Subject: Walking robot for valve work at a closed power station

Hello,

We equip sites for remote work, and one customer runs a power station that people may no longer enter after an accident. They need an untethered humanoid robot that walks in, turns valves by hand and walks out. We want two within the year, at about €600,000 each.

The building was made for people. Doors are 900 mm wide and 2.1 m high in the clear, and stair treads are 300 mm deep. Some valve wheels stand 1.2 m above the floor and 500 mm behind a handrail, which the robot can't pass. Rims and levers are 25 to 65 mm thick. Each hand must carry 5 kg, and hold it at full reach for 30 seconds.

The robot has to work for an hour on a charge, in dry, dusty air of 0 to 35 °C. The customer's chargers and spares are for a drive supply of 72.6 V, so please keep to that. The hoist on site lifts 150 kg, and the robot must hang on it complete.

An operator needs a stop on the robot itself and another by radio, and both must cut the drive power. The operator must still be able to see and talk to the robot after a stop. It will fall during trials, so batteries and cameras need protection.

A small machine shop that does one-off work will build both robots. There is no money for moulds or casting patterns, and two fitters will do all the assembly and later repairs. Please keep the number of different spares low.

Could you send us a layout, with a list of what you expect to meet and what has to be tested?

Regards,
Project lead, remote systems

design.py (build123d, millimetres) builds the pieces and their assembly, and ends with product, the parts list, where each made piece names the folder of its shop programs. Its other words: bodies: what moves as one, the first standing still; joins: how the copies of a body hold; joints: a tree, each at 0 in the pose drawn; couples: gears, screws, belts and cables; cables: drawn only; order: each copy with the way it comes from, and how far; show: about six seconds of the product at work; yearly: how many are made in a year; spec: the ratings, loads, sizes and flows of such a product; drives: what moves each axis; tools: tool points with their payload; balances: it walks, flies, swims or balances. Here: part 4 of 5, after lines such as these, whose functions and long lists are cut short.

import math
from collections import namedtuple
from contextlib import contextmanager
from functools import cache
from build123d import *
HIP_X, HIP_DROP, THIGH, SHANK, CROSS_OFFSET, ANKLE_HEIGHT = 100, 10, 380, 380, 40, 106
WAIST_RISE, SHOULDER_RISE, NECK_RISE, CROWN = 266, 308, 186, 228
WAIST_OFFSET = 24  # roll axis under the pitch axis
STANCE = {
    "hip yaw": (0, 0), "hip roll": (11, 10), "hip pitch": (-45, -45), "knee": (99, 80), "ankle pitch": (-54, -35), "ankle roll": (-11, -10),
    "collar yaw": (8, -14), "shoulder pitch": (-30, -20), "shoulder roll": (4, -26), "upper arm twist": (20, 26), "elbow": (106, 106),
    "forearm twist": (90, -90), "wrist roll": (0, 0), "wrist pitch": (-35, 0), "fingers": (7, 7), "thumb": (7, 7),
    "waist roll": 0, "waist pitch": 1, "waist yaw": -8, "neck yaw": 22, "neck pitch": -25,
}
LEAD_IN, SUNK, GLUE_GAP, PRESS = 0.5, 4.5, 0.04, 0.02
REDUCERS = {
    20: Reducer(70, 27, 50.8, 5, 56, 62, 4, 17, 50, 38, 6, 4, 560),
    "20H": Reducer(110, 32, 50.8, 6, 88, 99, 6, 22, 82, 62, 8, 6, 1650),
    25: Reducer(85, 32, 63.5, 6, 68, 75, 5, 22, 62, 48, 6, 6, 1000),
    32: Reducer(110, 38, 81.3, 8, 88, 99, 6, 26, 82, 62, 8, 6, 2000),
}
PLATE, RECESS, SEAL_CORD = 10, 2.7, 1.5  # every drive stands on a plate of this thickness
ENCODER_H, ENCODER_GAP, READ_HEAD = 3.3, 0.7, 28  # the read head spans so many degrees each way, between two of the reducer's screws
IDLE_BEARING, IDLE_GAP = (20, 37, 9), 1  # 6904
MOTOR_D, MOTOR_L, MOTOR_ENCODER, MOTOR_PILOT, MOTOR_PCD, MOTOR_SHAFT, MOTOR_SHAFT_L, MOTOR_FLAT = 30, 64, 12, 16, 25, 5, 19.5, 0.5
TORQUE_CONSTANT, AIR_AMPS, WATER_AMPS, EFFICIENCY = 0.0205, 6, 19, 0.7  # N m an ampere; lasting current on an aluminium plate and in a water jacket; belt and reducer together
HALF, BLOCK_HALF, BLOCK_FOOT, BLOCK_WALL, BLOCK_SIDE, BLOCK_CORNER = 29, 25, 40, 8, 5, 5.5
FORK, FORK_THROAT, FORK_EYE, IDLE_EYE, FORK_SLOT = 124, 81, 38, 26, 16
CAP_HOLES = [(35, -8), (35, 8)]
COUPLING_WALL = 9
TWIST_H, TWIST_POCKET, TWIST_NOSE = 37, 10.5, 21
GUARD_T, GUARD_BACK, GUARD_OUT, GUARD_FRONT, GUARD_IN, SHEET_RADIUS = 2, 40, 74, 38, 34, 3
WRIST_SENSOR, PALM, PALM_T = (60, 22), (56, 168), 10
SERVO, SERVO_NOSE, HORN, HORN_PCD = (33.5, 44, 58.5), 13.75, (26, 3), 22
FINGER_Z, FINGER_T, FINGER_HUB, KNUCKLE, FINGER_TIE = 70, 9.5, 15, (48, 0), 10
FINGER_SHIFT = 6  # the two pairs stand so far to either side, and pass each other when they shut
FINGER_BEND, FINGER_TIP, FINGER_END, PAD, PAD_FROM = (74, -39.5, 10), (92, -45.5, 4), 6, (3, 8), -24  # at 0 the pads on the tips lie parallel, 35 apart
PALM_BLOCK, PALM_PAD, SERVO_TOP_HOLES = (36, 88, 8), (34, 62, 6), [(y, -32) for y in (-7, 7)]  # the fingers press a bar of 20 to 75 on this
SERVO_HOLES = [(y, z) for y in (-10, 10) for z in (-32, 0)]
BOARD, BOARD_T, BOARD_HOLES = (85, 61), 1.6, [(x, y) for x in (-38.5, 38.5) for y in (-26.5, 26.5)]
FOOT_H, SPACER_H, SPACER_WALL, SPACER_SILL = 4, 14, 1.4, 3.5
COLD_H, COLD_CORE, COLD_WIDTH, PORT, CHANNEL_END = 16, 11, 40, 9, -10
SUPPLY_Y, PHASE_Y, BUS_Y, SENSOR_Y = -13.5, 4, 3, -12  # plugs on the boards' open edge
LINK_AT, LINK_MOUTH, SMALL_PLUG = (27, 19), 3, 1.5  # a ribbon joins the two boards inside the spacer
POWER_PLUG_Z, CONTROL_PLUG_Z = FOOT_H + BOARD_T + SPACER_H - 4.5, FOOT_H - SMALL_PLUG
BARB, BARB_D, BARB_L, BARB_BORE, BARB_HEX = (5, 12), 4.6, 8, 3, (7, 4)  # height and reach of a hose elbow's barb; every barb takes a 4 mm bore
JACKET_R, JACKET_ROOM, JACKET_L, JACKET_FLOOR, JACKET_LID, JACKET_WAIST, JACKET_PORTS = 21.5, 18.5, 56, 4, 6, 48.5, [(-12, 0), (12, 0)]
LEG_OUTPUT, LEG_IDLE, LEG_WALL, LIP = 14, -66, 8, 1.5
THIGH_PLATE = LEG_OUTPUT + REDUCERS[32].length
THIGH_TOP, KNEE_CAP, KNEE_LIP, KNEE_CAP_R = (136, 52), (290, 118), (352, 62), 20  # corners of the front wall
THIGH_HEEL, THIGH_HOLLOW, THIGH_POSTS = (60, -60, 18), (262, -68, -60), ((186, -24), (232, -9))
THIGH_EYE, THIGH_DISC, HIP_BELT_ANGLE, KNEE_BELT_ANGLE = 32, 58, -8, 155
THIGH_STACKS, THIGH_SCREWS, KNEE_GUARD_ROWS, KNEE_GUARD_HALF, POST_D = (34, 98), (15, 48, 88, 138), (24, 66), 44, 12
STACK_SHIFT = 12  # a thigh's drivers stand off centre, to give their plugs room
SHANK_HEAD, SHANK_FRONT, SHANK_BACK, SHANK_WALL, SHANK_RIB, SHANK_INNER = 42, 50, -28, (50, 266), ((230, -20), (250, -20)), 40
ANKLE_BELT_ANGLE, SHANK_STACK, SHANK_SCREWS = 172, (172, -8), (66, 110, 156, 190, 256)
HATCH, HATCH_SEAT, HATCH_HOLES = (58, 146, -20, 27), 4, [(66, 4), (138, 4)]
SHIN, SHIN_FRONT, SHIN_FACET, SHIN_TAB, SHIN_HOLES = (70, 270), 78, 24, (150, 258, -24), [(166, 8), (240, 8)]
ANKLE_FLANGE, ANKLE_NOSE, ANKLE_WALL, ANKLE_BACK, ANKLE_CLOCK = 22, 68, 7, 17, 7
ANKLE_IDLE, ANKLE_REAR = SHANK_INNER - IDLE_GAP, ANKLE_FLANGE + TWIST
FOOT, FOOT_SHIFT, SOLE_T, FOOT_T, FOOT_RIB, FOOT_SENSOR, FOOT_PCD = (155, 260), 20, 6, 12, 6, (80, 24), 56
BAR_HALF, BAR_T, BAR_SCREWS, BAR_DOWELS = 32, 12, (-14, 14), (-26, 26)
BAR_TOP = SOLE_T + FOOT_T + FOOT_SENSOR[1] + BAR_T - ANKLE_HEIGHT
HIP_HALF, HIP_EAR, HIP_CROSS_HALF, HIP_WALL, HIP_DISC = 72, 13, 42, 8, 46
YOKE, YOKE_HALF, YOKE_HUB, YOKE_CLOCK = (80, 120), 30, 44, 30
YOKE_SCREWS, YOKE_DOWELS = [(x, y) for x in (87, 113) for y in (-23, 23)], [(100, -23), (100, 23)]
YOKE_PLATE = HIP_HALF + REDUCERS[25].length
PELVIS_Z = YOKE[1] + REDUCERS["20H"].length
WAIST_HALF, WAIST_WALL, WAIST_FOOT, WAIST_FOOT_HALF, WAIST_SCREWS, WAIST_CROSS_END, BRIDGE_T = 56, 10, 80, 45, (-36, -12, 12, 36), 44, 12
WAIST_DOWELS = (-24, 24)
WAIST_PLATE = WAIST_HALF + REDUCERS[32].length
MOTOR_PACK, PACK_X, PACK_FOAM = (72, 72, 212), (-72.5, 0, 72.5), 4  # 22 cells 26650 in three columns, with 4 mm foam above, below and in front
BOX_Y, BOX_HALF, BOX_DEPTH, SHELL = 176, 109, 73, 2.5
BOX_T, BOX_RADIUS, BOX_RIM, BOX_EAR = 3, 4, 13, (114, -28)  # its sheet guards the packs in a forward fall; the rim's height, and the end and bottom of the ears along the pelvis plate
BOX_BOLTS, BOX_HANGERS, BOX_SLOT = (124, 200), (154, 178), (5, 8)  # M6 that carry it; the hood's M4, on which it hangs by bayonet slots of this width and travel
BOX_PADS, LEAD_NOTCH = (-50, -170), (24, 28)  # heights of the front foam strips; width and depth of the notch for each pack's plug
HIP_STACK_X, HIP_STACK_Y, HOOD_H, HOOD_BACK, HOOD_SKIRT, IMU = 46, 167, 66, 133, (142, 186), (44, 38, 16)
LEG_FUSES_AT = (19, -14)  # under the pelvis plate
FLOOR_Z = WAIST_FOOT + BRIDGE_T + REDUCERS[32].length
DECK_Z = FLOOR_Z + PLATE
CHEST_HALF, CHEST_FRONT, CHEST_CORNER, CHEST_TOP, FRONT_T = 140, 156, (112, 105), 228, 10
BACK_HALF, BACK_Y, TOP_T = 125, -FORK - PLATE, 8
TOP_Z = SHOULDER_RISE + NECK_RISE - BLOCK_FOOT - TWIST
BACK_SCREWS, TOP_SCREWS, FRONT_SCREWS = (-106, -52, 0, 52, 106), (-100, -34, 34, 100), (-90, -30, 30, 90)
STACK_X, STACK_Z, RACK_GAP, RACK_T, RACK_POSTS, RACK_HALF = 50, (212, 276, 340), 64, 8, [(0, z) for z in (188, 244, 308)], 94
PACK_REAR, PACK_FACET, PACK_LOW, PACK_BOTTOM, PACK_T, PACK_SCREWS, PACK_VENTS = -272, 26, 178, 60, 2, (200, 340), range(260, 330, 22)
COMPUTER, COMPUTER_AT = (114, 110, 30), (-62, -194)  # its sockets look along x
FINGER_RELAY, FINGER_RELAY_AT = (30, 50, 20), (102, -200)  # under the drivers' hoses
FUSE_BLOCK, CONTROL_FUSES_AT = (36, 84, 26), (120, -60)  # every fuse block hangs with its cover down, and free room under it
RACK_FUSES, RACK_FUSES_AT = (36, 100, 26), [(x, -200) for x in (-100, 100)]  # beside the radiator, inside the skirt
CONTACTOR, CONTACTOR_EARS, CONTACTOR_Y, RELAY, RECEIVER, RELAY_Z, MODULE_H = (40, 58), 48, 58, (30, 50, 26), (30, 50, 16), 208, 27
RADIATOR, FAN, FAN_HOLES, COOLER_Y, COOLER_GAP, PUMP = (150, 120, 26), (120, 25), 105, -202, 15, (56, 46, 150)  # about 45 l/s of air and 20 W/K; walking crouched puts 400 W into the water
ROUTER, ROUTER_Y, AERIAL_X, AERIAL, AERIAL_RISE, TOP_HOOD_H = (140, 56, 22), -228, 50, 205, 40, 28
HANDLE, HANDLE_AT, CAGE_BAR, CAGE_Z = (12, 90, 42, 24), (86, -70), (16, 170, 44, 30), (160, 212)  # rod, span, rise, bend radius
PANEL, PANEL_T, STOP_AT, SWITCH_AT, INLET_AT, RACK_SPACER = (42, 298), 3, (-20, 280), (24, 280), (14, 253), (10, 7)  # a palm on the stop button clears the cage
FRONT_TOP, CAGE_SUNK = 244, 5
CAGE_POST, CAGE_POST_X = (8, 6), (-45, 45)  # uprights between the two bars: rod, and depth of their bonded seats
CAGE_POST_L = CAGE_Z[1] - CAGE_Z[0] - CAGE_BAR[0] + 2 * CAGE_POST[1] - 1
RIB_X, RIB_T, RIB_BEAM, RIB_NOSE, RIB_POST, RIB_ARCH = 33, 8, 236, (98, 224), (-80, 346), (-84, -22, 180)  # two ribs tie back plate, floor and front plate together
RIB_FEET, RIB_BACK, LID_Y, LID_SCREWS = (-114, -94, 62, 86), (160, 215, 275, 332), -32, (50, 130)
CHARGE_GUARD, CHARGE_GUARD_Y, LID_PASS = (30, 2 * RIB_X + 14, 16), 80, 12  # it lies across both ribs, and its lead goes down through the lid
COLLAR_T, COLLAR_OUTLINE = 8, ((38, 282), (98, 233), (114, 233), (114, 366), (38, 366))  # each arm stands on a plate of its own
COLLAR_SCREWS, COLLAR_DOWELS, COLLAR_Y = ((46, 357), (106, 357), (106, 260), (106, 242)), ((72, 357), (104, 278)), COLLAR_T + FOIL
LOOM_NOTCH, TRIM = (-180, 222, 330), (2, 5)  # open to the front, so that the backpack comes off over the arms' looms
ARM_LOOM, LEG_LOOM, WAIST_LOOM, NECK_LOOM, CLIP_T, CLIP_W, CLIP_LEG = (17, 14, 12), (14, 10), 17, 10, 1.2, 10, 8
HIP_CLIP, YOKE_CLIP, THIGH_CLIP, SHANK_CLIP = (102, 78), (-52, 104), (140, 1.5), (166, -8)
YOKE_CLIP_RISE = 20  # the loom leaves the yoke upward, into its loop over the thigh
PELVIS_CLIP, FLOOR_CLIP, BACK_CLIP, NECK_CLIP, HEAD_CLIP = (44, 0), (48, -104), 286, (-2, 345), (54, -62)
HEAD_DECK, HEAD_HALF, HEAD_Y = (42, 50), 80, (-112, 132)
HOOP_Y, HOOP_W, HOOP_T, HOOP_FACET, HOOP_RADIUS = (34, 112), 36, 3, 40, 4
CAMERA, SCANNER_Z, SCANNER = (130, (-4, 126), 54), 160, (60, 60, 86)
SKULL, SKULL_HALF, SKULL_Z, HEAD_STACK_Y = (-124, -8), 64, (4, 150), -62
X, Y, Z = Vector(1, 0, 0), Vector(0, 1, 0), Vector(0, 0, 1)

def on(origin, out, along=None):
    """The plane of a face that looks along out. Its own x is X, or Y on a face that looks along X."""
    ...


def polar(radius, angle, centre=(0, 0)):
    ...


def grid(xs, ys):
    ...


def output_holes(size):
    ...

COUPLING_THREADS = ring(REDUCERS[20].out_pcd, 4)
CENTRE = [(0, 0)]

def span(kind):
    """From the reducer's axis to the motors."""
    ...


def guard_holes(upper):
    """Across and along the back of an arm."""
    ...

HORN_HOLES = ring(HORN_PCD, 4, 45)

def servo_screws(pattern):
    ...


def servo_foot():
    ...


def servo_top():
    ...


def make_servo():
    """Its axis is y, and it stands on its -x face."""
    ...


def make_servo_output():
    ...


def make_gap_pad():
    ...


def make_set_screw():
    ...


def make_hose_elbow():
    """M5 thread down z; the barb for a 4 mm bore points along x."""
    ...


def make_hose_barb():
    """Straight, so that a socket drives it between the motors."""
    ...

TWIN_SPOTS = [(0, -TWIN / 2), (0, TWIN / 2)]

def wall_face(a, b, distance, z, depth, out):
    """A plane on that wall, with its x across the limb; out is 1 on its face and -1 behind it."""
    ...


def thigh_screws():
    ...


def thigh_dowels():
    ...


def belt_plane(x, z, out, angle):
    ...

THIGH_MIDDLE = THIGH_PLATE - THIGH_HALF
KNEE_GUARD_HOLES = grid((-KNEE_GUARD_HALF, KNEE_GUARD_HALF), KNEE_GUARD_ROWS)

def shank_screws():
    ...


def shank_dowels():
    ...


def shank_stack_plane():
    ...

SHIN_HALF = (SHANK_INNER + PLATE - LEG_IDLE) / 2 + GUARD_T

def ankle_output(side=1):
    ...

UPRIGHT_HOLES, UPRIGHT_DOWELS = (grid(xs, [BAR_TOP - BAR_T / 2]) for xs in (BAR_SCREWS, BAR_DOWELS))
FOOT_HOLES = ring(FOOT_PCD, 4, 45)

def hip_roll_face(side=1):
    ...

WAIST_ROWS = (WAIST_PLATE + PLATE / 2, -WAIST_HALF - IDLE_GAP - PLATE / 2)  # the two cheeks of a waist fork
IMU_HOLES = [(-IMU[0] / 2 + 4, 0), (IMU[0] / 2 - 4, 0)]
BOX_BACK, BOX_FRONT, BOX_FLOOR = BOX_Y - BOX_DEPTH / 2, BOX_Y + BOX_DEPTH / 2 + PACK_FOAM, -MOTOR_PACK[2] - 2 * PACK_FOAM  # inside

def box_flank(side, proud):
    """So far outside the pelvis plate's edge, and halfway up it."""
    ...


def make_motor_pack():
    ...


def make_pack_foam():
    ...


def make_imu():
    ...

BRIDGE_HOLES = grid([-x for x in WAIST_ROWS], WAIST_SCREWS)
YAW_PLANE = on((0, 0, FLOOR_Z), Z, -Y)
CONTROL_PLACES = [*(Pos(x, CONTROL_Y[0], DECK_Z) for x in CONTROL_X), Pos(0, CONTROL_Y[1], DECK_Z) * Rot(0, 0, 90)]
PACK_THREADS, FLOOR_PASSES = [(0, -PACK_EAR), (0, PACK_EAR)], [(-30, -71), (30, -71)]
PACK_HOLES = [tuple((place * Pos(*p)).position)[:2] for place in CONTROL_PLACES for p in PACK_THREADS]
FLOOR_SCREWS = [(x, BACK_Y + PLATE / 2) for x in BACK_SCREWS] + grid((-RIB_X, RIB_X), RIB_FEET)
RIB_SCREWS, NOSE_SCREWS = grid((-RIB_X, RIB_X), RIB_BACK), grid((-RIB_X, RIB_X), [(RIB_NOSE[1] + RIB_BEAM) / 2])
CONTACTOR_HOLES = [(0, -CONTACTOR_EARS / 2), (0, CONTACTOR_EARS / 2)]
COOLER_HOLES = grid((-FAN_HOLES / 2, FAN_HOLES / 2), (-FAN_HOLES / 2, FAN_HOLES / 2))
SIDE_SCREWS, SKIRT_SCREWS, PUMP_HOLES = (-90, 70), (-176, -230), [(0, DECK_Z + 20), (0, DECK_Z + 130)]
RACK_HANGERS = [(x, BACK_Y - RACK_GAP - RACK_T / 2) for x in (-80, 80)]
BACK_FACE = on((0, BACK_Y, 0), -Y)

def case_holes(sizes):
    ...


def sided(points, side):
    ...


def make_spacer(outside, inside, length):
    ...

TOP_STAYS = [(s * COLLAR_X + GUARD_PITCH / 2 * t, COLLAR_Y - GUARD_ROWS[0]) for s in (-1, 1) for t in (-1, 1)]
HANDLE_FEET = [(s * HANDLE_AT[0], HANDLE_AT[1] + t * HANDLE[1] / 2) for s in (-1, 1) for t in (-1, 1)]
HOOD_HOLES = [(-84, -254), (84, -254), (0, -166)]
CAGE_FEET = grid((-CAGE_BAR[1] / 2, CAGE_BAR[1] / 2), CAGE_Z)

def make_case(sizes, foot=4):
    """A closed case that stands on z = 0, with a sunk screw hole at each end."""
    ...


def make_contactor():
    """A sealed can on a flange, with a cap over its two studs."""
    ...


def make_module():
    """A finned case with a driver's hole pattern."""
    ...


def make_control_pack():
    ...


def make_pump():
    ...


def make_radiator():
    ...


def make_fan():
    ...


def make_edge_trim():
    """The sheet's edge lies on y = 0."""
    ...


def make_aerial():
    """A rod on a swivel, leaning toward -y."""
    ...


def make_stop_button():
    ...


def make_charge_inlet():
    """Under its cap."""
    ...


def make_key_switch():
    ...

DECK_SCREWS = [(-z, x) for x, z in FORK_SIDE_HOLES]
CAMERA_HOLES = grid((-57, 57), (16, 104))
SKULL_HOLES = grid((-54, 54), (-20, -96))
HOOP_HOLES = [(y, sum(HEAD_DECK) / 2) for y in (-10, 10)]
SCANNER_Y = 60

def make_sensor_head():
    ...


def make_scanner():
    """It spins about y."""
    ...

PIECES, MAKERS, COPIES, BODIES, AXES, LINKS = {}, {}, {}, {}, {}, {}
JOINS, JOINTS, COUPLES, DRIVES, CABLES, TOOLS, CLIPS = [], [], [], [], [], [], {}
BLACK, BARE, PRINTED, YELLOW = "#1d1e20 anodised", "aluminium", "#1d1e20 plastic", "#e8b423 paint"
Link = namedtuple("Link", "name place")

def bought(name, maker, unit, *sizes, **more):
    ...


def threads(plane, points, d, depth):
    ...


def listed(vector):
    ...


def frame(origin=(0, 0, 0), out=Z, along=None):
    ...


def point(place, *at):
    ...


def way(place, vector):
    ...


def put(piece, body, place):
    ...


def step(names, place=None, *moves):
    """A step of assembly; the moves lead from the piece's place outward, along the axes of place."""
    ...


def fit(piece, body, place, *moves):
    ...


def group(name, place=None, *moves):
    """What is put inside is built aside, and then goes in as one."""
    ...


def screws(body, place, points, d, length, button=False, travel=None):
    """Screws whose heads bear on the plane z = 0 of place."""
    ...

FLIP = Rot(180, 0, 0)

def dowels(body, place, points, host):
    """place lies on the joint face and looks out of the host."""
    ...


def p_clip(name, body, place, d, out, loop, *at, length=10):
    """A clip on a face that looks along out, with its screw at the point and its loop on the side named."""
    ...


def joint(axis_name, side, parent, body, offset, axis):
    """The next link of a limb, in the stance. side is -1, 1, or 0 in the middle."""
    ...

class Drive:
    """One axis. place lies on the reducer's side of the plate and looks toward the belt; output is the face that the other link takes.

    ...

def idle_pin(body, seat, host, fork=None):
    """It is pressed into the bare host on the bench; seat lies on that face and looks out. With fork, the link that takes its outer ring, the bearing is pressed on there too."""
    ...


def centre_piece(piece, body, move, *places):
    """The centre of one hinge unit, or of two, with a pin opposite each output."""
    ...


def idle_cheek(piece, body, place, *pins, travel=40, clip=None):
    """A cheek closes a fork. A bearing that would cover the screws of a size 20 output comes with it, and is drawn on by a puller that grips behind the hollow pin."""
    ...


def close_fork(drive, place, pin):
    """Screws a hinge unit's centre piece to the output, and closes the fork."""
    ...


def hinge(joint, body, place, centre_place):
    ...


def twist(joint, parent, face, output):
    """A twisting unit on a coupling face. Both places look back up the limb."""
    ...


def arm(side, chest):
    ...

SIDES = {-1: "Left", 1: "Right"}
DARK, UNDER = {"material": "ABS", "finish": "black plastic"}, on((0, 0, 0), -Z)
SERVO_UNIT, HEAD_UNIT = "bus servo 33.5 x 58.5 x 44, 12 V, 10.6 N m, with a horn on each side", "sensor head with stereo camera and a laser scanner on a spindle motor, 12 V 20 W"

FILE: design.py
bought("Finger servo", make_servo, SERVO_UNIT, **DARK, grams=150, threads=threads(servo_foot(), SERVO_HOLES, 2.5, 4.5) + threads(servo_top(), SERVO_TOP_HOLES, 2.5, 4.5))
bought("Servo horns", make_servo_output, SERVO_UNIT, material="aluminium", finish=BARE, grams=15, threads=[t for s in (-1, 1) for t in threads(on((0, s * (SERVO[1] / 2 + HORN[1]), 0), s * Y), HORN_HOLES, 2.5, HORN[1])])
TIE = SERVO[1] + 2 * HORN[1]
bought("Finger tie", make_spacer, f"aluminium spacer {FINGER_TIE} x {TIE}, threaded M4", FINGER_TIE, 4, TIE, material="aluminium", finish=BLACK, threads=threads(Plane.XY.offset(TIE), CENTRE, 4, TIE))
bought("Sensor head", make_sensor_head, HEAD_UNIT, material="aluminium", finish=BLACK, grams=2200)
bought("Laser scanner", make_scanner, HEAD_UNIT, material="ABS", finish="dark grey plastic", grams=400)
bought("Motor battery", make_motor_pack, "LiFePO4 battery pack 72.6 V 2.5 Ah, 22 cells, with protection, thermistor, 40 A fuse and keyed plug", **DARK, grams=1800)
bought("Pack foam", make_pack_foam, "self-adhesive foam strip 40 x 6", material="foam", finish="black rubber", grams=6)  # drawn squeezed by a third
bought("Control battery", make_control_pack, "LiFePO4 battery pack 13.2 V 15 Ah, 4 cells, with protection, thermistor, 20 A fuse and keyed plug", **DARK, grams=1750, threads=threads(UNDER, PACK_THREADS, 5, 10))
bought("Computer", make_case, "real-time computer 12 V 60 W with RS422, RS485 and Ethernet ports", COMPUTER, **DARK, grams=600)
bought("Contactor", make_contactor, "sealed DC contactor 100 A, 900 V, with 12 V coil and terminal cap", **DARK, grams=190)
bought("Relay", make_case, "relay module: 60 A relay with 12 V coil, and precharge relay with resistor", RELAY, **DARK, grams=60)
bought("Stop receiver", make_case, "radio stop receiver 12 V with opening contact", RECEIVER, **DARK, grams=30)
bought("Finger relay", make_case, "relay module: 30 A relay with 12 V coil", FINGER_RELAY, **DARK, grams=35)
bought("Fuse block", make_case, "covered fuse block for eight 100 V blade fuses, with return bar", FUSE_BLOCK, **DARK, grams=110)
bought("Rack fuse block", make_case, "covered fuse block for twelve 100 V blade fuses, with return bar", RACK_FUSES, **DARK, grams=140)
bought("Charge guard", make_case, "covered charge protection module, two ways, each with a 10 A 100 V fuse and a blocking diode", CHARGE_GUARD, **DARK, grams=50)
bought("Converter", make_module, "buck-boost converter 9 to 16 V in, 12 V 35 A out", material="aluminium", finish=BLACK, grams=240)
bought("Brake chopper", make_module, "shunt regulator with its resistor: it switches on at 84 V, and takes 30 A for a second", material="aluminium", finish=BLACK, grams=240)
bought("Router", make_case, "wireless router 12 V 10 W", ROUTER, **DARK, grams=220, threads=threads(Plane.XY.offset(ROUTER[2]), [(-AERIAL_X, 0), (AERIAL_X, 0)], 6, 8))
bought("Aerial", make_aerial, "swivel rod aerial 2.4 and 5 GHz", **DARK, grams=35, threads=[{**threads(Plane.XY, CENTRE, 6, 6)[0], "male": True}])
bought("Inertial unit", make_imu, "inertial measurement unit 12 V 1 W", material="aluminium", finish=BLACK, grams=60)
bought("Pump", make_pump, "coolant pump 12 V 18 W, 1 bar, with tank", **DARK, grams=650, threads=threads(BACK_FACE.offset(-PLATE), PUMP_HOLES, 4, 8))
bought("Radiator", make_radiator, "water radiator 120 mm with louvred fins, 20 W/K at 45 l/s", material="aluminium", finish="black paint", grams=260)
bought("Fan", make_fan, "fan 120 x 25, 12 V 20 W, 80 l/s, 360 Pa, with speed input", **DARK, grams=260)
STOP_THREAD = {"d": 16, "pitch": 1, "from": [0, 0, 0]}
PANEL_THREAD = [{**STOP_THREAD, "male": True, "to": [0, 0, -10]}]
# Head and lock barrel are drawn in one with their switches
bought("Emergency stop", make_stop_button, "latching stop button for a 16 mm panel hole, red 30 mm mushroom, two opening contacts", material="PA6", finish="red plastic", grams=16, threads=PANEL_THREAD)
bought("Key switch", make_key_switch, "key switch 16 mm, 2 A, off and on", material="zinc", finish="chrome", grams=25, threads=PANEL_THREAD)
bought("Charge inlet", make_charge_inlet, "four-pole panel socket 16 mm, 10 A, with screw cap", material="brass", finish="nickel", grams=22, threads=PANEL_THREAD)
bought("Ring nut", make_spacer, "ring nut M16 x 1", 20, 16, 4, **DARK, grams=1.5, threads=[{**STOP_THREAD, "male": False, "to": [0, 0, 4]}])
bought("Edge trim", make_edge_trim, f"rubber edge trim for {PACK_T} mm sheet", material="rubber", finish="black rubber")
bought("Gap pad", make_gap_pad, "self-adhesive thermal gap pad 50 x 22 x 2, 3 W/m K", material="silicone", finish="grey rubber", grams=4)
bought("Hose elbow", make_hose_elbow, "barbed elbow M5 for 4 mm bore hose", material="brass", finish="nickel", grams=5, threads=[{**threads(Plane.XY, CENTRE, 5, 4)[0], "male": True}])
bought("Hose barb", make_hose_barb, "straight barb M5 for 4 mm bore hose", material="brass", finish="nickel", grams=3, threads=[{**threads(Plane.XY, CENTRE, 5, 4)[0], "male": True}])
bought("Channel plug", make_set_screw, "ISO4026 M5x5")
GUARD_STAY, TOP_STAY = GUARD_BACK - BLOCK_HALF, TOP_Z - TOP_T - SHOULDER_RISE - HALF - IDLE_GAP - PLATE
for length in (COOLER_GAP, GUARD_STAY, TOP_STAY):
    bought(f"Spacer {length}", make_spacer, f"aluminium spacer 8 x 4.3 x {length}", 8, 4.3, length, material="aluminium", finish=BARE)

COLD_Z = FOOT_H + 2 * BOARD_T + SPACER_H + COLD_H / 2  # the boards lie mirrored about this height
STACK_H = 2 * COLD_Z - FOOT_H
STACKS = {}
RACK_COLUMNS = (("left collar", "left shoulder", "left elbow"), ("right collar", "right shoulder", "right elbow"), ("waist roll", "waist yaw", "left wrist"), ("waist pitch", "right wrist"))


def driver_stack(name, body, place, *moves):
    """Control board, power board, cold plate, power board and control board, on four screws."""
    STACKS[name], z = (body, place), 0
    with group(f"{name} driver", place, *(moves or [Z * 80])):
        for piece, height, over in (("Stack foot", FOOT_H, 0), ("Control board", BOARD_T, 0), ("Spacer frame", SPACER_H, 0), ("Power board", BOARD_T, 0), ("Cold plate", COLD_H, 0),
                                    ("Power board", BOARD_T, 1), ("Spacer frame", SPACER_H, 1), ("Control board", BOARD_T, 1)):
            if piece == "Cold plate":
                middle = place * Pos(0, 0, z + height / 2)
                with group(f"{name} cold plate", place, Z * 40):
                    plate = fit(piece, body, middle)
                    JOINS.extend([fit("Gap pad", body, face * Pos(0, 0, COLD_CORE / 2), Z * 20), plate, "glue"] for face in (middle, middle * FLIP))
                    fit("Channel plug", body, middle * frame((CHANNEL_END, COLD_WIDTH / 2, 0), Y), Z * 20)
                    step([put("Hose elbow", body, middle * frame((BOARD[0] / 2, s * PORT, 0), X, s * Y)) for s in (-1, 1)], place, X * 20)
            else:
                step(put(piece, body, place * Pos(0, 0, z + over * height) * Rot(180 * over, 0, 0)), place, Z * 40)
            z += height
    screws(body, place * Pos(0, 0, STACK_H), BOARD_HOLES, 3, 60, travel=70)


def water_jacket(drive):
    place = drive.place * Pos(span(drive.kind), 0, 0)
    with group(f"{drive.name} motors", place, Z * -130):
        jacket = fit("Water jacket", drive.fixed, place)
        baffle = fit("Jacket baffle", drive.fixed, place, Z * -60)
        for spot in TWIN_SPOTS:
            drive.motor(place * Pos(*spot))
        lid = fit("Jacket lid", drive.fixed, place * Pos(0, 0, -JACKET_L), Z * -40)
        step([put("Hose barb", drive.fixed, place * frame((x, y, -JACKET_L - JACKET_LID), -Z)) for x, y in JACKET_PORTS], place, Z * -30)
    JOINS.extend([[lid, jacket, "glue"], [baffle, jacket, "glue"], *([piece, m[2], "glue"] for m in drive.motors for piece in (jacket, lid))])


def arm_guards(side, body, fork, shoulder):
    place = LINKS[body].place
    back = place * frame((0, -GUARD_BACK, 0), -Y)
    spots = [(side * x, z) for x, z in guard_holes(shoulder)]
    if shoulder:
        cheek = fork * Pos(0, 0, -HALF - IDLE_GAP - PLATE) * FLIP
        fit("Shoulder cap", body, cheek, Z * 30)
        screws(body, cheek * Pos(0, 0, 4), CAP_HOLES, 4, 12)
    else:
        step([put(f"Spacer {GUARD_STAY}", body, back * Pos(x, z, -GUARD_STAY)) for x, z in spots], back, Z * 30)
    step(put(f"{SIDES[side]} {'upper arm' if shoulder else 'elbow'} plate", body, place), back, Z * 100)
    step(put("Upper arm guard" if shoulder else "Elbow guard", body, back * (Pos(0, 0, GUARD_T) if side > 0 else Pos(0, 0, 2 * GUARD_T) * Rot(0, 180, 0))), back, Z * 30)
    screws(body, back * Pos(0, 0, 2 * GUARD_T), spots, 4, 12 if shoulder else 25, button=True)


def gripper(side, hand, fork):
    """Force sensor, palm and two pairs of fingers. palm looks toward the finger tips, with its y along the wrist's pitch axis."""
    face = fork * frame((FORK, 0, 0), X)
    palm = face * Pos(0, 0, WRIST_SENSOR[1])
    fit("Wrist force sensor", hand.name, face, Z * 30)
    screws(hand.name, face * Pos(0, 0, -COUPLING_WALL) * FLIP, output_holes(20), 6, 18, travel=170)
    with group(f"{hand.name} palm", palm, Z * 40):
        fit("Palm", hand.name, palm)
        for s, name in ((1, "fingers"), (-1, "thumb")):
            seat = palm * frame((s * FINGER_SHIFT, s * FINGER_Z, PALM_T + SERVO[0] / 2), s * Y, Z)
            swing, finger = joint(name, side, Link(hand.name, seat), name, (0, 0, 0), -Y)
            parts = [put("Finger servo", hand.name, seat), put("Servo horns", finger.name, finger.place)]
            step(parts, palm, Z * 40)
            DRIVES.append({"joint": swing["name"], "by": parts, "rated": 2.1, "peak": 10.6, "speed": 180, "brake": False})
            for t in (-1, 1):
                blade = finger.place * frame((0, t * (SERVO[1] / 2 + HORN[1] + FINGER_T / 2), 0), -Y)
                with group(f"{finger.name} {t + 2}", finger.place, Y * t * 30):
                    bone = fit("Finger", finger.name, blade)
                    JOINS.append([fit("Finger pad", finger.name, blade * Pos(0, 0, -PAD[1] / 2), Y * -15), bone, "glue"])
                screws(finger.name, finger.place * frame((0, t * (SERVO[1] / 2 + HORN[1] + FINGER_T), 0), t * Y), HORN_HOLES, 2.5, 12)
            knuckle = finger.place * frame((KNUCKLE[0], TIE / 2, KNUCKLE[1]), -Y)  # the tie drives the finger on the idle horn
            fit("Finger tie", finger.name, knuckle, X * 60)
            for end in (Pos(0, 0, TIE + FINGER_T), Pos(0, 0, -FINGER_T) * FLIP):
                screws(finger.name, knuckle * end, CENTRE, 4, 16, button=True)
        screws(hand.name, palm * Pos(0, 0, 3.5) * FLIP, [(x, -y) for x, y in servo_screws(SERVO_HOLES)], 2.5, 10)
    screws(hand.name, palm * Pos(0, 0, PALM_T), COUPLING_THREADS, 6, 18, travel=130)
    bridge = palm * Pos(0, 0, PALM_T + SERVO[0])
    block_name = fit("Palm block", hand.name, bridge, Z * 1, X * 80)
    screws(hand.name, bridge * Pos(0, 0, PALM_BLOCK[2] - 3.5), servo_screws(SERVO_TOP_HOLES), 2.5, 8, travel=12)
    JOINS.append([fit("Palm pad", hand.name, bridge * Pos(0, 0, PALM_BLOCK[2]), Z * 1, X * 80), block_name, "glue"])
    TOOLS.append({"on": f"Palm-{len(COPIES['Palm'])}", "at": point(palm, 0, 0, 70), "payload_kg": 5})


def hip(side, pelvis):
    """The yaw unit, which stands on the pelvis plate."""
    yaw, yoke = joint("hip yaw", side, pelvis, "hip yoke", (side * HIP_X, 0, 0), Z)
    drive = Drive(yaw, pelvis.name, pelvis.place * frame((side * HIP_X, 0, PELVIS_Z), Z, side * X), yoke.place * Pos(0, 0, YOKE[1]) * Rot(0, 0, YOKE_CLOCK), "20H", "twist")
    drive.opposite("Pelvis plate-1", Z * 11, X * 120)


def leg(side):
    name, hand_name = SIDES[side].lower(), SIDES[side]
    yoke = LINKS[f"{name} hip yoke"]
    roll, cross = joint("hip roll", side, yoke, "hip cross", (0, 0, 0), Y)
    pitch, thigh = joint("hip pitch", side, cross, "thigh", Z * -HIP_DROP, X)
    bend, shank = joint("knee", side, thigh, "shank", Z * -THIGH, X)
    flex, ankle = joint("ankle pitch", side, shank, "ankle", Z * -SHANK, X)
    tilt, foot = joint("ankle roll", side, ankle, "foot", Z * -CROSS_OFFSET, Y)
    limb = frame(out=-side * X, along=-Z)
    c, t, s, a = cross.place * Pos(0, 0, -HIP_DROP) * limb, thigh.place * limb, shank.place * limb, ankle.place * limb

    def own(points):
        return [(x, side * y) for x, y in points]

    def flipped(plane):
        return plane.location if side > 0 else Plane((plane.origin.X, -plane.origin.Y, plane.origin.Z), (plane.x_dir.X, -plane.x_dir.Y, plane.x_dir.Z), (plane.z_dir.X, -plane.z_dir.Y, plane.z_dir.Z)).location

    # Yoke and cross
    cheek, far_cheek = (yoke.place * frame((0, y, 0), Y, Z) for y in (YOKE_PLATE, -HIP_HALF - IDLE_GAP))
    with group(f"{name} hip bridge", yoke.place, Z * -60):
        bridge = fit("Hip bridge", yoke.name, yoke.place)
        for end in (cheek, far_cheek * FLIP):
            dowels(yoke.name, end, YOKE_DOWELS, bridge)
    AXES[f"{name} hip yaw"].output_screws(COUPLING_WALL)
    p_clip(yoke.name, *yoke, LEG_LOOM[0], side * X, Vector(0, *polar(1, -90 - YOKE_CLIP_RISE)), side * YOKE_HALF, *YOKE_CLIP, length=8)
    drive = Drive(roll, yoke.name, cheek, c * flipped(hip_roll_face()), 25, "roll", peak=394)
    with group(f"{name} hip roll", cheek, Z * 120):
        drive.beside(fit("Hip drive cheek", yoke.name, cheek))
    screws(yoke.name, cheek * Pos(0, 0, PLATE), YOKE_SCREWS, 6, 20)
    with group(cross.name, cheek, Z * -200):
        hip_cross = fit(f"{hand_name} hip cross", cross.name, c)
        pin = idle_pin(cross.name, cross.place * frame((0, -HIP_HALF, 0), -Y), hip_cross, yoke.name)
        hip_pin = idle_pin(cross.name, c * Pos(0, 0, LEG_IDLE) * FLIP, hip_cross, thigh.name)
    drive.output_screws(ANKLE_WALL, 180)
    idle_cheek("Hip idle cheek", yoke.name, far_cheek, pin)
    screws(yoke.name, far_cheek * Pos(0, 0, 6 - PLATE) * FLIP, YOKE_SCREWS, 6, 14)

    # Thigh, with both water-cooled drives and their drivers
    strong = {"size": 32, "ratio": 100, "amps": WATER_AMPS, "peak": 492}
    hip_drive = Drive(pitch, thigh.name, t * flipped(belt_plane(0, THIGH_PLATE, Z, HIP_BELT_ANGLE)), c * Pos(0, 0, LEG_OUTPUT), kind="hip", **strong)
    knee_drive = Drive(bend, thigh.name, t * flipped(belt_plane(THIGH, THIGH_PLATE, Z, KNEE_BELT_ANGLE)), s * Pos(0, 0, LEG_OUTPUT), kind="knee", **strong)
    with group(f"{name} thigh", c, Z * 3.5, X * 200):
        plate = fit(f"{hand_name} thigh plate", thigh.name, t)
        for drive in (hip_drive, knee_drive):
            drive.beside(plate, cooled=True)
        with group(f"{name} thigh front", t, Z * -130):
            wall = fit("Thigh front", thigh.name, t * Pos(0, 0, THIGH_MIDDLE) * Rot(180 * (side < 0), 0, 0))
            dowels(thigh.name, t * Pos(0, 0, THIGH_PLATE), own(thigh_dowels()), wall)
            dowels(thigh.name, t * Pos(0, 0, LEG_IDLE - IDLE_GAP) * FLIP, [(x, -y) for x, y in own(thigh_dowels())], wall)
            for drive, distance in zip((hip_drive, knee_drive), THIGH_STACKS):
                driver_stack(drive.name, thigh.name, t * flipped(wall_face(THIGH_TOP, KNEE_CAP, distance, THIGH_MIDDLE + STACK_SHIFT, LEG_WALL, -1)))
        step([put("Thigh post", thigh.name, t * Pos(x, y, THIGH_MIDDLE)) for x, y in own(THIGH_POSTS)], t, Z * -130)
        screws(thigh.name, t * Pos(0, 0, THIGH_PLATE + PLATE - SUNK), own(thigh_screws()), 4, 14)
        guard = t * flipped(wall_face(KNEE_CAP, KNEE_LIP, 0, THIGH_MIDDLE, 0, 1)) * Rot(0, 0, 180 * (side > 0))
        fit("Knee guard", thigh.name, guard, Z * 40)
        screws(thigh.name, guard * Pos(0, 0, GUARD_T), KNEE_GUARD_HOLES, 4, 10, button=True)
    hip_drive.output_screws(HIP_WALL, 120)

    # Shank, ankle and foot
    with group(f"{name} shank", s, Z * -150):
        shank_shell = fit(f"{hand_name} shank shell", shank.name, s)
        knee_pin = idle_pin(shank.name, s * Pos(0, 0, LEG_IDLE) * FLIP, shank_shell, thigh.name)
        driver_stack(f"{name} ankle", shank.name, s * flipped(shank_stack_plane()), Z * 4, Y * side * 110)
        drive = Drive(flex, shank.name, s * flipped(belt_plane(SHANK, LEG_IDLE + PLATE, -Z, ANKLE_BELT_ANGLE)), a * ankle_output(side).location, peak=200)
        drive.beside(shank_shell)
        with group(f"{name} ankle block", a, Z * 100):
            ankle_block = fit(f"{hand_name} ankle block", ankle.name, a)
            pin = idle_pin(ankle.name, a * Pos(0, 0, ANKLE_IDLE), ankle_block)
            foot_pin = idle_pin(ankle.name, ankle.place * frame((0, -ANKLE_NOSE, -CROSS_OFFSET), -Y), ankle_block, foot.name)
        drive.output_screws(ANKLE_WALL, 100)
        dowels(shank.name, s * Pos(0, 0, SHANK_INNER), own(shank_dowels()), shank_shell)
        idle_cheek(f"{hand_name} shank cheek", shank.name, s * Pos(0, 0, SHANK_INNER), pin, clip=(LEG_LOOM[1], -Z, -side * Y, *own([SHANK_CLIP])[0], 0))
        screws(shank.name, s * Pos(0, 0, SHANK_INNER + PLATE - SUNK), own(shank_screws()), 4, 14)
        hatch = s * Pos(0, 0, LEG_IDLE + HATCH_SEAT)
        step(put("Shank hatch", shank.name, hatch * (Pos(0, 0, -GUARD_T) if side > 0 else FLIP)), s, Z * -20)
        screws(shank.name, hatch * Pos(0, 0, -GUARD_T) * FLIP, [(x, -y) for x, y in own(HATCH_HOLES)], 3, 6, button=True)
        shin = s * Pos(0, 0, LEG_IDLE - GUARD_T + SHIN_HALF) * Rot(180 * (side < 0), 0, 0)
        fit("Shin guard", shank.name, shin, Y * 120)
        screws(shank.name, shin * Pos(0, 0, SHIN_HALF), SHIN_HOLES, 4, 10, button=True)
        screws(shank.name, shin * FLIP * Pos(0, 0, SHIN_HALF), [(x, -y) for x, y in SHIN_HOLES], 4, 10, button=True)

        drive = Drive(tilt, ankle.name, ankle.place * frame((0, ANKLE_FLANGE + TWIST_H + PLATE, -CROSS_OFFSET), -Y, Z), foot.place * frame((0, ANKLE_REAR, 0), -Y), kind="twist")
        drive.twisting_unit()
        rear, front = drive.output, foot.place * frame((0, -ANKLE_NOSE - IDLE_GAP, 0), Y, -X)
        with group(f"{name} foot", rear, Z * -4, Y * -120):
            sensor = foot.place * Pos(0, 0, BAR_TOP - BAR_T - FOOT_SENSOR[1])
            fit("Foot force sensor", foot.name, sensor)
            plate = fit("Foot plate", foot.name, sensor * Pos(0, 0, -FOOT_T), Z * -30)
            screws(foot.name, sensor * Pos(0, 0, 6 - FOOT_T) * FLIP, FOOT_HOLES, 6, 14)
            JOINS.append([fit("Sole", foot.name, sensor * Pos(0, 0, -FOOT_T - SOLE_T), Z * -30), plate, "glue"])
            bar = fit("Foot bar", foot.name, foot.place * Pos(0, 0, BAR_TOP), Z * 30)
            screws(foot.name, foot.place * Pos(0, 0, BAR_TOP - 6), FOOT_HOLES, 6, 14)
            for end in (rear, front):
                dowels(foot.name, end * frame(out=-Z, along=-X), UPRIGHT_DOWELS, bar)
            fit("Drive upright", foot.name, rear, Z * -70)
            screws(foot.name, rear * frame((0, 0, -PLATE), -Z, -X), UPRIGHT_HOLES, 6, 20)
        drive.output_screws(PLATE)
        idle_cheek("Idle upright", foot.name, front, foot_pin, travel=60)
        screws(foot.name, front * frame((0, 0, -PLATE), -Z, -X), UPRIGHT_HOLES, 6, 20)
    knee_drive.output_screws(12, 120)
    idle_cheek(f"{hand_name} thigh cheek", thigh.name, t * Pos(0, 0, LEG_IDLE - IDLE_GAP), hip_pin, knee_pin, clip=(LEG_LOOM[0], Z, -side * Y, *own([THIGH_CLIP])[0], 0))
    screws(thigh.name, t * Pos(0, 0, LEG_IDLE - IDLE_GAP - PLATE + SUNK) * FLIP, [(x, -y) for x, y in own(thigh_screws())], 4, 14)


def waist(pelvis):
    roll, cross = joint("waist roll", 0, pelvis, "waist cross", Z * (WAIST_RISE - WAIST_OFFSET), Y)
    pitch, carrier = joint("waist pitch", 0, cross, "waist bridge", Z * WAIST_OFFSET, -X)
    yaw, chest = joint("waist yaw", 0, carrier, "chest", (0, 0, 0), Z)
    under, strong = pelvis.place * Pos(0, 0, PELVIS_Z) * FLIP, {"size": 32, "kind": "waist", "peak": 574}

    axis = pelvis.place * frame(Z * (WAIST_RISE - WAIST_OFFSET), Y, X)
    roll_drive = Drive(roll, pelvis.name, axis * Pos(0, 0, WAIST_PLATE), cross.place * frame(Y * WAIST_HALF, Y), **strong)
    with group("waist roll", pelvis.place, Z * 60):
        roll_drive.shaft(fit("Waist drive cheek", pelvis.name, roll_drive.place))
        roll_drive.reducer()
    dowels(pelvis.name, under * Pos(0, 0, -PLATE), grid(WAIST_DOWELS, [-WAIST_ROWS[0]]), roll_drive.plate)
    screws(pelvis.name, under, grid(WAIST_SCREWS, [-WAIST_ROWS[0]]), 6, 20)
    with group(cross.name, cross.place, Y * -160):
        block_name = fit("Waist cross", cross.name, cross.place)
        roll_pin = idle_pin(cross.name, cross.place * frame(Y * -WAIST_HALF, -Y), block_name, pelvis.name)
        pitch_pin = idle_pin(cross.name, cross.place * frame((WAIST_HALF, 0, WAIST_OFFSET), X), block_name, carrier.name)
    roll_drive.output_screws(WAIST_WALL, 150)
    cheek = idle_cheek("Waist idle cheek", pelvis.name, axis * Pos(0, 0, -WAIST_HALF - IDLE_GAP), roll_pin)
    dowels(pelvis.name, under * Pos(0, 0, -PLATE), grid(WAIST_DOWELS, [-WAIST_ROWS[1]]), cheek)
    screws(pelvis.name, under, grid(WAIST_SCREWS, [-WAIST_ROWS[1]]), 6, 20)

    axis = carrier.place * frame(out=-X, along=-Y)
    drive = Drive(pitch, carrier.name, axis * Pos(0, 0, WAIST_PLATE), cross.place * frame((-WAIST_HALF, 0, WAIST_OFFSET), -X), **strong)
    with group("waist pitch", axis, Z * 150):
        drive.beside(fit("Waist drive cheek", carrier.name, drive.place))
    drive.output_screws(WAIST_WALL, 150)
    cheek = idle_cheek("Waist idle cheek", carrier.name, axis * Pos(0, 0, -WAIST_HALF - IDLE_GAP), pitch_pin)
    for row, host in zip(WAIST_ROWS, (drive.plate, cheek)):
        dowels(carrier.name, carrier.place * Pos(0, 0, WAIST_FOOT), grid([-row], WAIST_DOWELS), host)
    roll_drive.belt_stage()

    top = carrier.place * Pos(0, 0, WAIST_FOOT + BRIDGE_T)
    drive = Drive(yaw, chest.name, chest.place * YAW_PLANE.location, top, 32, "twist", peak=287)
    with group("waist yaw", top, Z * 80):
        drive.opposite(fit("Chest floor", chest.name, chest.place), Z * 40)
        fit("Waist bridge", carrier.name, top * Pos(0, 0, -BRIDGE_T), Z * -30)
        drive.output_screws(BRIDGE_T)
    screws(carrier.name, top, BRIDGE_HOLES, 6, 22, travel=90)
    return chest


def case(piece, body, place, sizes, length=12):
    fit(piece, body, place, Z * 40)
    screws(body, place * Pos(0, 0, 4), case_holes(sizes), 4, length)


def pelvis_box(pelvis):
    plate = pelvis.place * Pos(0, 0, PELVIS_Z)
    for side in SIDES:
        driver_stack(f"{SIDES[side].lower()} hip", pelvis.name, plate * Pos(side * HIP_STACK_X, HIP_STACK_Y, PLATE) * Rot(0, 0, 90 - 90 * side), Y * side * 90)
    JOINS.append([fit("Pack foam", pelvis.name, plate * Pos(0, BOX_Y, 0), Z * -20), "Pelvis plate-1", "glue"])
    with group("motor batteries", plate, Y * BOX_SLOT[1], Z * -BOX_RIM, Y * 120):
        with group("battery box"):
            box = fit("Battery box", pelvis.name, plate)
            floor = fit("Battery box floor", pelvis.name, plate, Y * -120)
        JOINS.extend([[floor, box, "weld"], [fit("Pack foam", pelvis.name, plate * Pos(0, BOX_Y, BOX_FLOOR) * FLIP, Z * -250), floor, "glue"]])
        JOINS.extend([fit("Pack foam", pelvis.name, plate * frame((0, BOX_FRONT, z), Y), Z * -20, Y * -230), box, "glue"] for z in BOX_PADS)
        for x in PACK_X:
            fit("Motor battery", pelvis.name, plate * Pos(x, BOX_Y, -PACK_FOAM), Z * 240)
    for side in SIDES:
        screws(pelvis.name, plate * box_flank(side, BOX_T).location, grid(BOX_BOLTS, [0]), 6, 14)
    fit("Pelvis hood", pelvis.name, plate, Z * 70, Y * 100)
    for side in SIDES:
        screws(pelvis.name, plate * box_flank(side, BOX_T + SHELL).location, grid(BOX_HANGERS, [0]), 4, 16, button=True)

def torso(chest):
    body, c = chest
    back, under = c * BACK_FACE.location, c * Pos(0, 0, FLOOR_Z) * FLIP
    seat = c * frame((0, -FORK, 0), Y, -X)
    dowels(body, seat, [p for side in SIDES for p in sided(COLLAR_DOWELS, side)], fit("Back plate", body, c, Z * 60))
    for side, (piece, sizes) in zip(SIDES, (("Stop receiver", RECEIVER), ("Relay", RELAY))):
        with group(f"{SIDES[side].lower()} rib", c, Z * 60):
            fit("Chest rib", body, c * frame((side * RIB_X, 0, 0), X))
            case(piece, body, c * frame((side * (RIB_X - RIB_T / 2), 0, RELAY_Z), -side * X, Z), sizes, 10)
    screws(body, under * Pos(0, 0, -5), [(x, -y) for x, y in FLOOR_SCREWS], 5, 14, travel=30)
    screws(body, back * Pos(0, 0, -5), RIB_SCREWS, 5, 14)
    fit("Contactor", body, c * Pos(0, CONTACTOR_Y, DECK_Z), Z * 120)
    screws(body, c * Pos(0, CONTACTOR_Y, DECK_Z + 4), CONTACTOR_HOLES, 4, 12, travel=120)
    fit("Chest lid", body, c, Z * 40)
    screws(body, c * Pos(0, 0, RIB_BEAM + SHELL), grid((-RIB_X, RIB_X), LID_SCREWS), 3, 8, button=True)
    case("Charge guard", body, c * frame((0, CHARGE_GUARD_Y, RIB_BEAM + SHELL), Z, Y), CHARGE_GUARD, 14)
    fit("Pump", body, c, Z * 250)
    screws(body, back * Pos(0, 0, -SUNK), PUMP_HOLES, 4, 12)
    p_clip("back plate", *chest, NECK_LOOM, Y, X, NECK_CLIP[0], -FORK, NECK_CLIP[1])
    for side, hand_name in SIDES.items():
        p_clip(f"{hand_name.lower()} floor", *chest, WAIST_LOOM, -Z, -side * X, side * FLOOR_CLIP[0], FLOOR_CLIP[1], FLOOR_Z)
        p_clip(f"{hand_name.lower()} back", *chest, ARM_LOOM[0], side * X, Z, side * BACK_HALF, BACK_Y + PLATE / 2, BACK_CLIP)
    for place in sorted(CONTROL_PLACES, key=lambda p: abs(p.position.X)):  # they slide out sideways, under the collars
        step(put("Control battery", body, c * place), c, X * math.copysign(260, place.position.X))
    screws(body, under, [(x, -y) for x, y in PACK_HOLES], 5, 18, travel=30)
    case("Computer", body, c * Pos(*COMPUTER_AT, DECK_Z), COMPUTER)
    case("Finger relay", body, c * Pos(*FINGER_RELAY_AT, DECK_Z), FINGER_RELAY)
    case("Fuse block", body, c * frame((*CONTROL_FUSES_AT, FLOOR_Z), -Z), FUSE_BLOCK)
    for spot in RACK_FUSES_AT:
        case("Rack fuse block", body, c * frame((*spot, FLOOR_Z), -Z), RACK_FUSES)
    cooler = c * Pos(0, COOLER_Y, FLOOR_Z - COOLER_GAP)
    step([put(f"Spacer {COOLER_GAP}", body, cooler * Pos(*p)) for p in COOLER_HOLES], cooler, Z * -40)
    fit("Radiator", body, cooler, Z * -40)
    fit("Fan", body, cooler * Pos(0, 0, -RADIATOR[2]), Z * -40)
    screws(body, cooler * Pos(0, 0, -RADIATOR[2] - FAN[1]) * FLIP, COOLER_HOLES, 4, 75, travel=85)
    front = c * frame((0, CHEST_FRONT, 0), Y, -X)
    with group("front cage", front, Z * 40):
        fit("Front plate", body, front)
        with group("cage bars", front, Z * 30):
            lower = fit("Cage bar", body, front * Pos(0, CAGE_Z[0], FRONT_T))
            uprights = [fit("Cage post", body, front * frame((x, (sum(CAGE_Z) - CAGE_POST_L) / 2, FRONT_T + CAGE_BAR[2]), Y), Z * 20) for x in CAGE_POST_X]
            upper = fit("Cage bar", body, front * Pos(0, CAGE_Z[1], FRONT_T) * Rot(0, 0, 180), Y * -20)
            JOINS.extend([upright, bar, "glue"] for upright in uprights for bar in (lower, upper))
        screws(body, front * frame(Z * CAGE_SUNK, -Z, -X), CAGE_FEET, 5, 16)
        for piece, spot in (("Emergency stop", STOP_AT), ("Key switch", SWITCH_AT), ("Charge inlet", INLET_AT)):
            fit(piece, body, front * Pos(*spot, PANEL_T), Z * 60)
            fit("Ring nut", body, front * Pos(*spot) * FLIP, Z * 40)
    screws(body, front * Pos(0, 0, FRONT_T), [(x, FLOOR_Z + PLATE / 2) for x in FRONT_SCREWS] + NOSE_SCREWS, 5, 18)
    for side, hand_name in SIDES.items():
        fit(f"{hand_name} chest cover", body, c, X * side * 160)
        screws(body, c * frame((side * (CHEST_HALF + SHELL), 0, FLOOR_Z + PLATE / 2), side * X), [(y, 0) for y in SIDE_SCREWS], 4, 8, button=True)

    for side in SIDES:
        with group(f"{SIDES[side].lower()} arm", c, Y * COLLAR_T, X * side * 600):
            arm(side, chest)
        screws(body, seat * Pos(0, 0, COLLAR_T), sided(COLLAR_SCREWS, -side), 6, 18, travel=30)

    rack = back * Pos(0, 0, RACK_GAP)

    def stacks(wall, columns):
        for side, column in zip(SIDES, columns):
            for load, z in zip(column, STACK_Z):
                driver_stack(load, body, wall * Pos(side * STACK_X, z, 0) * Rot(0, 0, 180 * (side < 0)))

    stacks(back, RACK_COLUMNS[:2])
    step([put("Rack spacer", body, back * Pos(*p)) for p in RACK_POSTS], back, Z * 80)
    fit("Rack plate", body, rack, Z * 80)
    screws(body, rack * Pos(0, 0, RACK_T), RACK_POSTS, 5, 80)
    stacks(rack * Pos(0, 0, RACK_T), RACK_COLUMNS[2:])
    spare = rack * Pos(STACK_X, STACK_Z[2], RACK_T)
    for k, piece in enumerate(("Converter", "Brake chopper")):
        fit(piece, body, spare * Pos(0, 0, k * MODULE_H), Z * 60)
    screws(body, spare * Pos(0, 0, 2 * MODULE_H), BOARD_HOLES, 3, 60, travel=70)

    top = c * Pos(0, 0, TOP_Z)
    step([put(f"Spacer {TOP_STAY}", body, top * Pos(x, y, -TOP_T - TOP_STAY)) for x, y in TOP_STAYS], top, Z * 60)
    with group("top plate", top, Z * 60):
        fit("Top plate", body, c)
        step([put("Handle", body, top * Pos(s * HANDLE_AT[0], HANDLE_AT[1], 0) * Rot(0, 0, 90)) for s in SIDES], top, Z * 30)
        screws(body, top * Pos(0, 0, -TOP_T) * FLIP, [(x, -y) for x, y in HANDLE_FEET], 5, 16)
    screws(body, top, [(x, BACK_Y + PLATE / 2) for x in TOP_SCREWS], 5, 16)
    screws(body, top, TOP_STAYS, 4, 40)
    screws(body, top * Pos(0, 0, -SUNK), RACK_HANGERS, 4, 10)
    case("Router", body, top * Pos(0, ROUTER_Y, 0), ROUTER)
    fit("Top hood", body, c, Z * 50)
    screws(body, top * Pos(0, 0, 4), HOOD_HOLES, 4, 12)
    step([put("Aerial", body, top * Pos(s * AERIAL_X, ROUTER_Y, ROUTER[2])) for s in SIDES], top, Z * 40)
    with group("backpack", c, Y * -170):
        shell = fit("Backpack", body, c)
        JOINS.extend([fit("Edge trim", body, c * Pos(s * (BACK_HALF + PACK_T / 2), LOOM_NOTCH[0], 0), Y * 20), shell, "glue"] for s in SIDES)
    fit("Backpack skirt", body, c, Z * -5, Y * -170)
    for side in SIDES:
        screws(body, c * frame((side * (BACK_HALF + PACK_T), BACK_Y + PLATE / 2, 0), side * X, Z), [(z, 0) for z in PACK_SCREWS], 4, 8, button=True, travel=32)
        screws(body, c * frame((side * (BACK_HALF + SHELL), 0, FLOOR_Z + PLATE / 2), side * X), [(y, 0) for y in SKIRT_SCREWS], 4, 8, button=True, travel=14)


def head(chest):
    yaw, neck = joint("neck yaw", 0, chest, "neck", Z * (SHOULDER_RISE + NECK_RISE), Z)
    pitch, skull = joint("neck pitch", 0, neck, "head", (0, 0, 0), X)
    body, h = skull
    drive = twist(yaw, chest.name, chest.place * frame(Z * TOP_Z, -Z, -Y), neck.place * frame(Z * -BLOCK_FOOT, -Z))
    fork, centre = h * frame(out=-X, along=Y), neck.place * frame(out=-X, along=Z)
    pins = centre_piece("Centre block", neck.name, X * 40, centre)
    drive.output_screws(COUPLING_WALL, 100)
    drive = hinge(pitch, body, fork, centre)
    with group("head fork", fork, Z * 100):
        drive.beside(fit("Fork", body, fork))
    close_fork(drive, fork, *pins)
    with group("head deck", h, Z * 40):
        fit("Head deck", body, h)
        p_clip("head", *skull, NECK_LOOM, -Z, -X, *HEAD_CLIP, HEAD_DECK[0])
    screws(body, h * Pos(0, 0, HEAD_DECK[1] - 12), DECK_SCREWS, 4, 20)
    spindle = h * Pos(0, SCANNER_Y, SCANNER_Z)
    parts = [put("Sensor head", body, h), put("Laser scanner", "scanner", spindle)]
    step(parts, h, Z * 40)
    screws(body, h * Pos(0, 0, HEAD_DECK[1] + 4), CAMERA_HOLES, 5, 12, travel=170)
    JOINTS.append({"name": "scanner", "type": "hinge", "on": body, "moves": "scanner", "at": point(spindle, 0, 0, 0), "axis": way(h, Y)})
    DRIVES.append({"joint": "scanner", "by": parts, "rated": 0.3, "peak": 0.5, "speed": 300, "brake": False})
    driver_stack("neck", body, h * Pos(0, HEAD_STACK_Y, HEAD_DECK[1]))
    fit("Skull", body, h, Z * 170)
    screws(body, h * Pos(0, 0, HEAD_DECK[1] + 4), SKULL_HOLES, 4, 12, travel=130)
    step([put("Head hoop", body, h * Pos(0, y, 0)) for y in HOOP_Y], h, Z * 200)
    for side in SIDES:
        screws(body, h * frame((side * (HEAD_HALF + HOOP_T), 0, sum(HEAD_DECK) / 2), side * X), [(y + dy, 0) for y in HOOP_Y for dy, _ in HOOP_HOLES], 4, 10, button=True)


def hip_height():
    """The right sole stands on the floor."""
    roll, pitch, knee, ankle, tilt = (STANCE[name][1] for name in ("hip roll", "hip pitch", "knee", "ankle pitch", "ankle roll"))
    sole = Rot(0, roll, 0) * Pos(0, 0, -HIP_DROP) * Rot(pitch, 0, 0) * Pos(0, 0, -THIGH) * Rot(knee, 0, 0) * Pos(0, 0, -SHANK) * Rot(ankle, 0, 0) * Pos(0, 0, -CROSS_OFFSET) * Rot(0, tilt, 0) * Pos(0, 0, -ANKLE_HEIGHT)
    return -sole.position.Z


PELVIS = LINKS["pelvis"] = Link("pelvis", Pos(0, 0, hip_height()))
fit("Pelvis plate", PELVIS.name, PELVIS.place * Pos(0, 0, PELVIS_Z))
fit("Inertial unit", PELVIS.name, PELVIS.place * Pos(0, 0, PELVIS_Z + PLATE), Z * 30)
screws(PELVIS.name, PELVIS.place * Pos(0, 0, PELVIS_Z + PLATE + 4), IMU_HOLES, 3, 12)
for side, hand_name in SIDES.items():
    case("Fuse block", PELVIS.name, PELVIS.place * frame((side * LEG_FUSES_AT[0], LEG_FUSES_AT[1], PELVIS_Z), -Z), FUSE_BLOCK)
    p_clip(f"{hand_name.lower()} hip", *PELVIS, LEG_LOOM[0], Z, -Y, side * HIP_CLIP[0], HIP_CLIP[1], PELVIS_Z + PLATE)
    p_clip(f"{hand_name.lower()} pelvis", *PELVIS, WAIST_LOOM, Z, side * X, side * PELVIS_CLIP[0], PELVIS_CLIP[1], PELVIS_Z + PLATE)
CHEST = waist(PELVIS)
for side in SIDES:
    hip(side, PELVIS)
for side in SIDES:
    leg(side)
pelvis_box(PELVIS)
torso(CHEST)
head(CHEST)


# ---------------------------------------------------------------- cables and hoses
# An end is (body, place): the cable leaves along the place's z. A way point is (link, x, y, z), as on the right side.

def socket(stack, k, y, z):
    """A plug on the open edge of a driver stack; k picks the lower or the upper pair of boards."""
    body, place = STACKS[stack]
    return body, place * Pos(0, 0, COLD_Z) * Rot(180 * k, 0, 0) * frame((BOARD[0] / 2, y, z - COLD_Z), X)


def supply(stack, k):
    return socket(stack, k, SUPPLY_Y, POWER_PLUG_Z)


def phases(stack, k):
    return socket(stack, k, PHASE_Y, POWER_PLUG_Z)


def bus(stack, k):
    return socket(stack, k, BUS_Y, CONTROL_PLUG_Z)


def sensors(stack, k):
    return socket(stack, k, SENSOR_Y, CONTROL_PLUG_Z)


def ribbon(stack, k, z):
    body, place = STACKS[stack]
    return body, place * Pos(0, 0, COLD_Z) * Rot(180 * k, 0, 0) * frame((LINK_AT[0], LINK_AT[1] + LINK_MOUTH, z - COLD_Z), Y)


def water(stack, s):
    body, place = STACKS[stack]
    return body, place * frame((BOARD[0] / 2 + BARB[0], s * (PORT + BARB[1]), COLD_Z), s * Y)


def jacket(axis, s):
    drive = AXES[axis]
    return drive.fixed, drive.place * frame((span(drive.kind) + s * JACKET_PORTS[1][0], 0, -JACKET_L - JACKET_LID - BARB_HEX[1] - BARB_L), -Z)


def motor(axis, k, angle=180):
    """The side of a motor's encoder cap."""
    out = Vector(*polar(1, angle))
    return AXES[axis].fixed, AXES[axis].motors[k][0] * frame(out * (MOTOR_D / 2 - 2) - Z * (MOTOR_L + MOTOR_ENCODER / 2), out, Z)


def encoder(axis, s):
    """The rim of a read head, near one end; the lead rises away from the turning link."""
    drive = AXES[axis]
    r = REDUCERS[drive.size]
    return drive.fixed, drive.place * Rot(0, 0, s * (READ_HEAD - 4)) * frame((r.od / 2, 0, ENCODER_GAP + ENCODER_H / 2 - r.length), (X + Z).normalized(), Y)


def clip(name, s):
    """The loom passes through along s times the clip's own direction."""
    body, place = CLIPS[name]
    return body, place * Rot(90 - 90 * s, 0, 0)


def terminal(link, x, y, z, out):
    return link, LINKS[link].place * frame((x, y, z), out)


def left(link, x, y, z):
    return link, -x, y, z


def cable(d, start, end, ways=(), finish="black rubber", steps=()):
    """ways lists (body, point), or (body, place) at a clip. Without a start or an end, the cable branches off a loom at its first or last point.

    steps lists the stops at which a loom grows thinner, each with its new diameter."""
    stops = [*([start] if start else []), *ways, *([(end[0], end[1] * FLIP)] if end else [])]
    points = [at.position if isinstance(at, Location) else at for _, at in stops]
    headings = [way(at, Z) if isinstance(at, Location) else listed((points[min(k + 1, len(stops) - 1)] - points[max(k - 1, 0)]).normalized()) for k, (_, at) in enumerate(stops)]
    through, lengths = [[body, listed(at), heading] for (body, _), at, heading in zip(stops, points, headings)], [(0, d), *steps, (len(stops), 0)]
    CABLES.extend({"d": size, "finish": finish, "through": through[first:last + 1]} for (first, size), (last, _) in zip(lengths, lengths[1:]))


def resolve(item, side):
    """An item of a route on one side: an end, or a way point."""
    prefix, flip = ("", "right ", "left ")[side], -1 if side < 0 else 1
    if item[0] is terminal:
        _, link, x, y, z, out = item
        return terminal(prefix + link if prefix + link in LINKS else link, flip * x, y, z, Vector(flip * out.X, out.Y, out.Z))
    if callable(item[0]):
        return item[0](prefix + item[1], *(v[side > 0] if isinstance(v, tuple) else v for v in item[2:]))
    link = LINKS.get(prefix + item[0]) or LINKS[item[0]]
    return link.name, (link.place * Pos(flip * item[1], *item[2:])).position


def lay(routes, sides=(0,), finish="black rubber"):
    """A route is a diameter and its stops; a number between two stops is the diameter from the first of them on."""
    for side in sides:
        for d, *route in routes:
            items, steps = [], []
            for item in route:
                if isinstance(item, tuple):
                    items.append(item)
                else:
                    steps.append((len(items) - 1, item))
            ways = [resolve(item, side) for item in items]
            cable(d, *(ways.pop(k) if callable(items[k][0]) else None for k in (0, -1)), ways, finish, steps)


# Where leads branch off the looms, and hoses off their tees
ARM_ROOT, AT_COLLAR, AT_UPPER_ARM, AT_ELBOW = ("chest", 120, -166, 300), ("collar", 104, -19, 43), ("upper arm", -50, 36, -146), ("elbow fork", 13, 51, 145)
AT_FOREARM, AT_WRIST, AT_HAND, AT_HEAD = ("forearm", 69, -58, -48), ("wrist fork", 53, 12, 41), ("hand", 9, 36, -116), ("head", 41, -36, 34)
LEG_ROOT, AT_THIGH, AT_SHANK, AT_ANKLE = ("pelvis", 64, 56, 172), ("thigh", 55, -24, -213), ("shank", -22, 35, -224), ("shank", -10, 28, -270)
PACKS, AT_PELVIS, AT_WAIST, UNDER_FLOOR = ("pelvis", 0, 66, 150), ("pelvis", -50, -73, 177), ("waist bridge", 50, -54, 65), ("chest", 31, -128, 120)
CELLS, AT_RECEIVER, AT_PUMP, HUB = ("chest", 0, 116, 114), ("chest", -18, -72, 202), ("chest", -4, -66, 264), ("chest", 15, -222, 160)
RISER_FOOT, RISER_TOP = ("chest", 114, -198, 186), ("chest", 114, -198, 330)
FEED, RETURN, TEE = ("pelvis", 0, 76, 172), ("pelvis", 0, -90, 170), ("chest", 102, -234, 322)
PACK_PLUG = (BOX_Y - MOTOR_PACK[1] / 2, PELVIS_Z - LEAD_NOTCH[1] / 2)  # midway across each pack's back, near its top
HOSE, HOSE_FINISH, DROP = 6, "#3a6ea5 plastic", 45

for stack in STACKS:
    for k in (0, 1):
        cable(1.2, ribbon(stack, k, FOOT_H + BOARD_T + SMALL_PLUG), ribbon(stack, k, FOOT_H + BOARD_T + SPACER_H - SMALL_PLUG), finish="white plastic")
        cable(1.5, sensors(stack, k), phases(stack, k))
for stack in sum(RACK_COLUMNS, ()):  # each pair of boards in the backpack has its own fused supply and its bus lead from the riser
    for k in (0,) if stack == "waist yaw" else (0, 1):
        for d, plug, finish in ((3, supply, "red plastic"), (2.5, bus, "grey plastic")):
            x, _, z = (CHEST.place.inverse() * plug(stack, k)[1]).position
            start = Pos(math.copysign(RISER_FOOT[1], x), RISER_FOOT[2], z - DROP if z - DROP >= RISER_FOOT[3] else z + DROP)
            cable(d, None, plug(stack, k), [(CHEST.name, (CHEST.place * start).position)], finish)
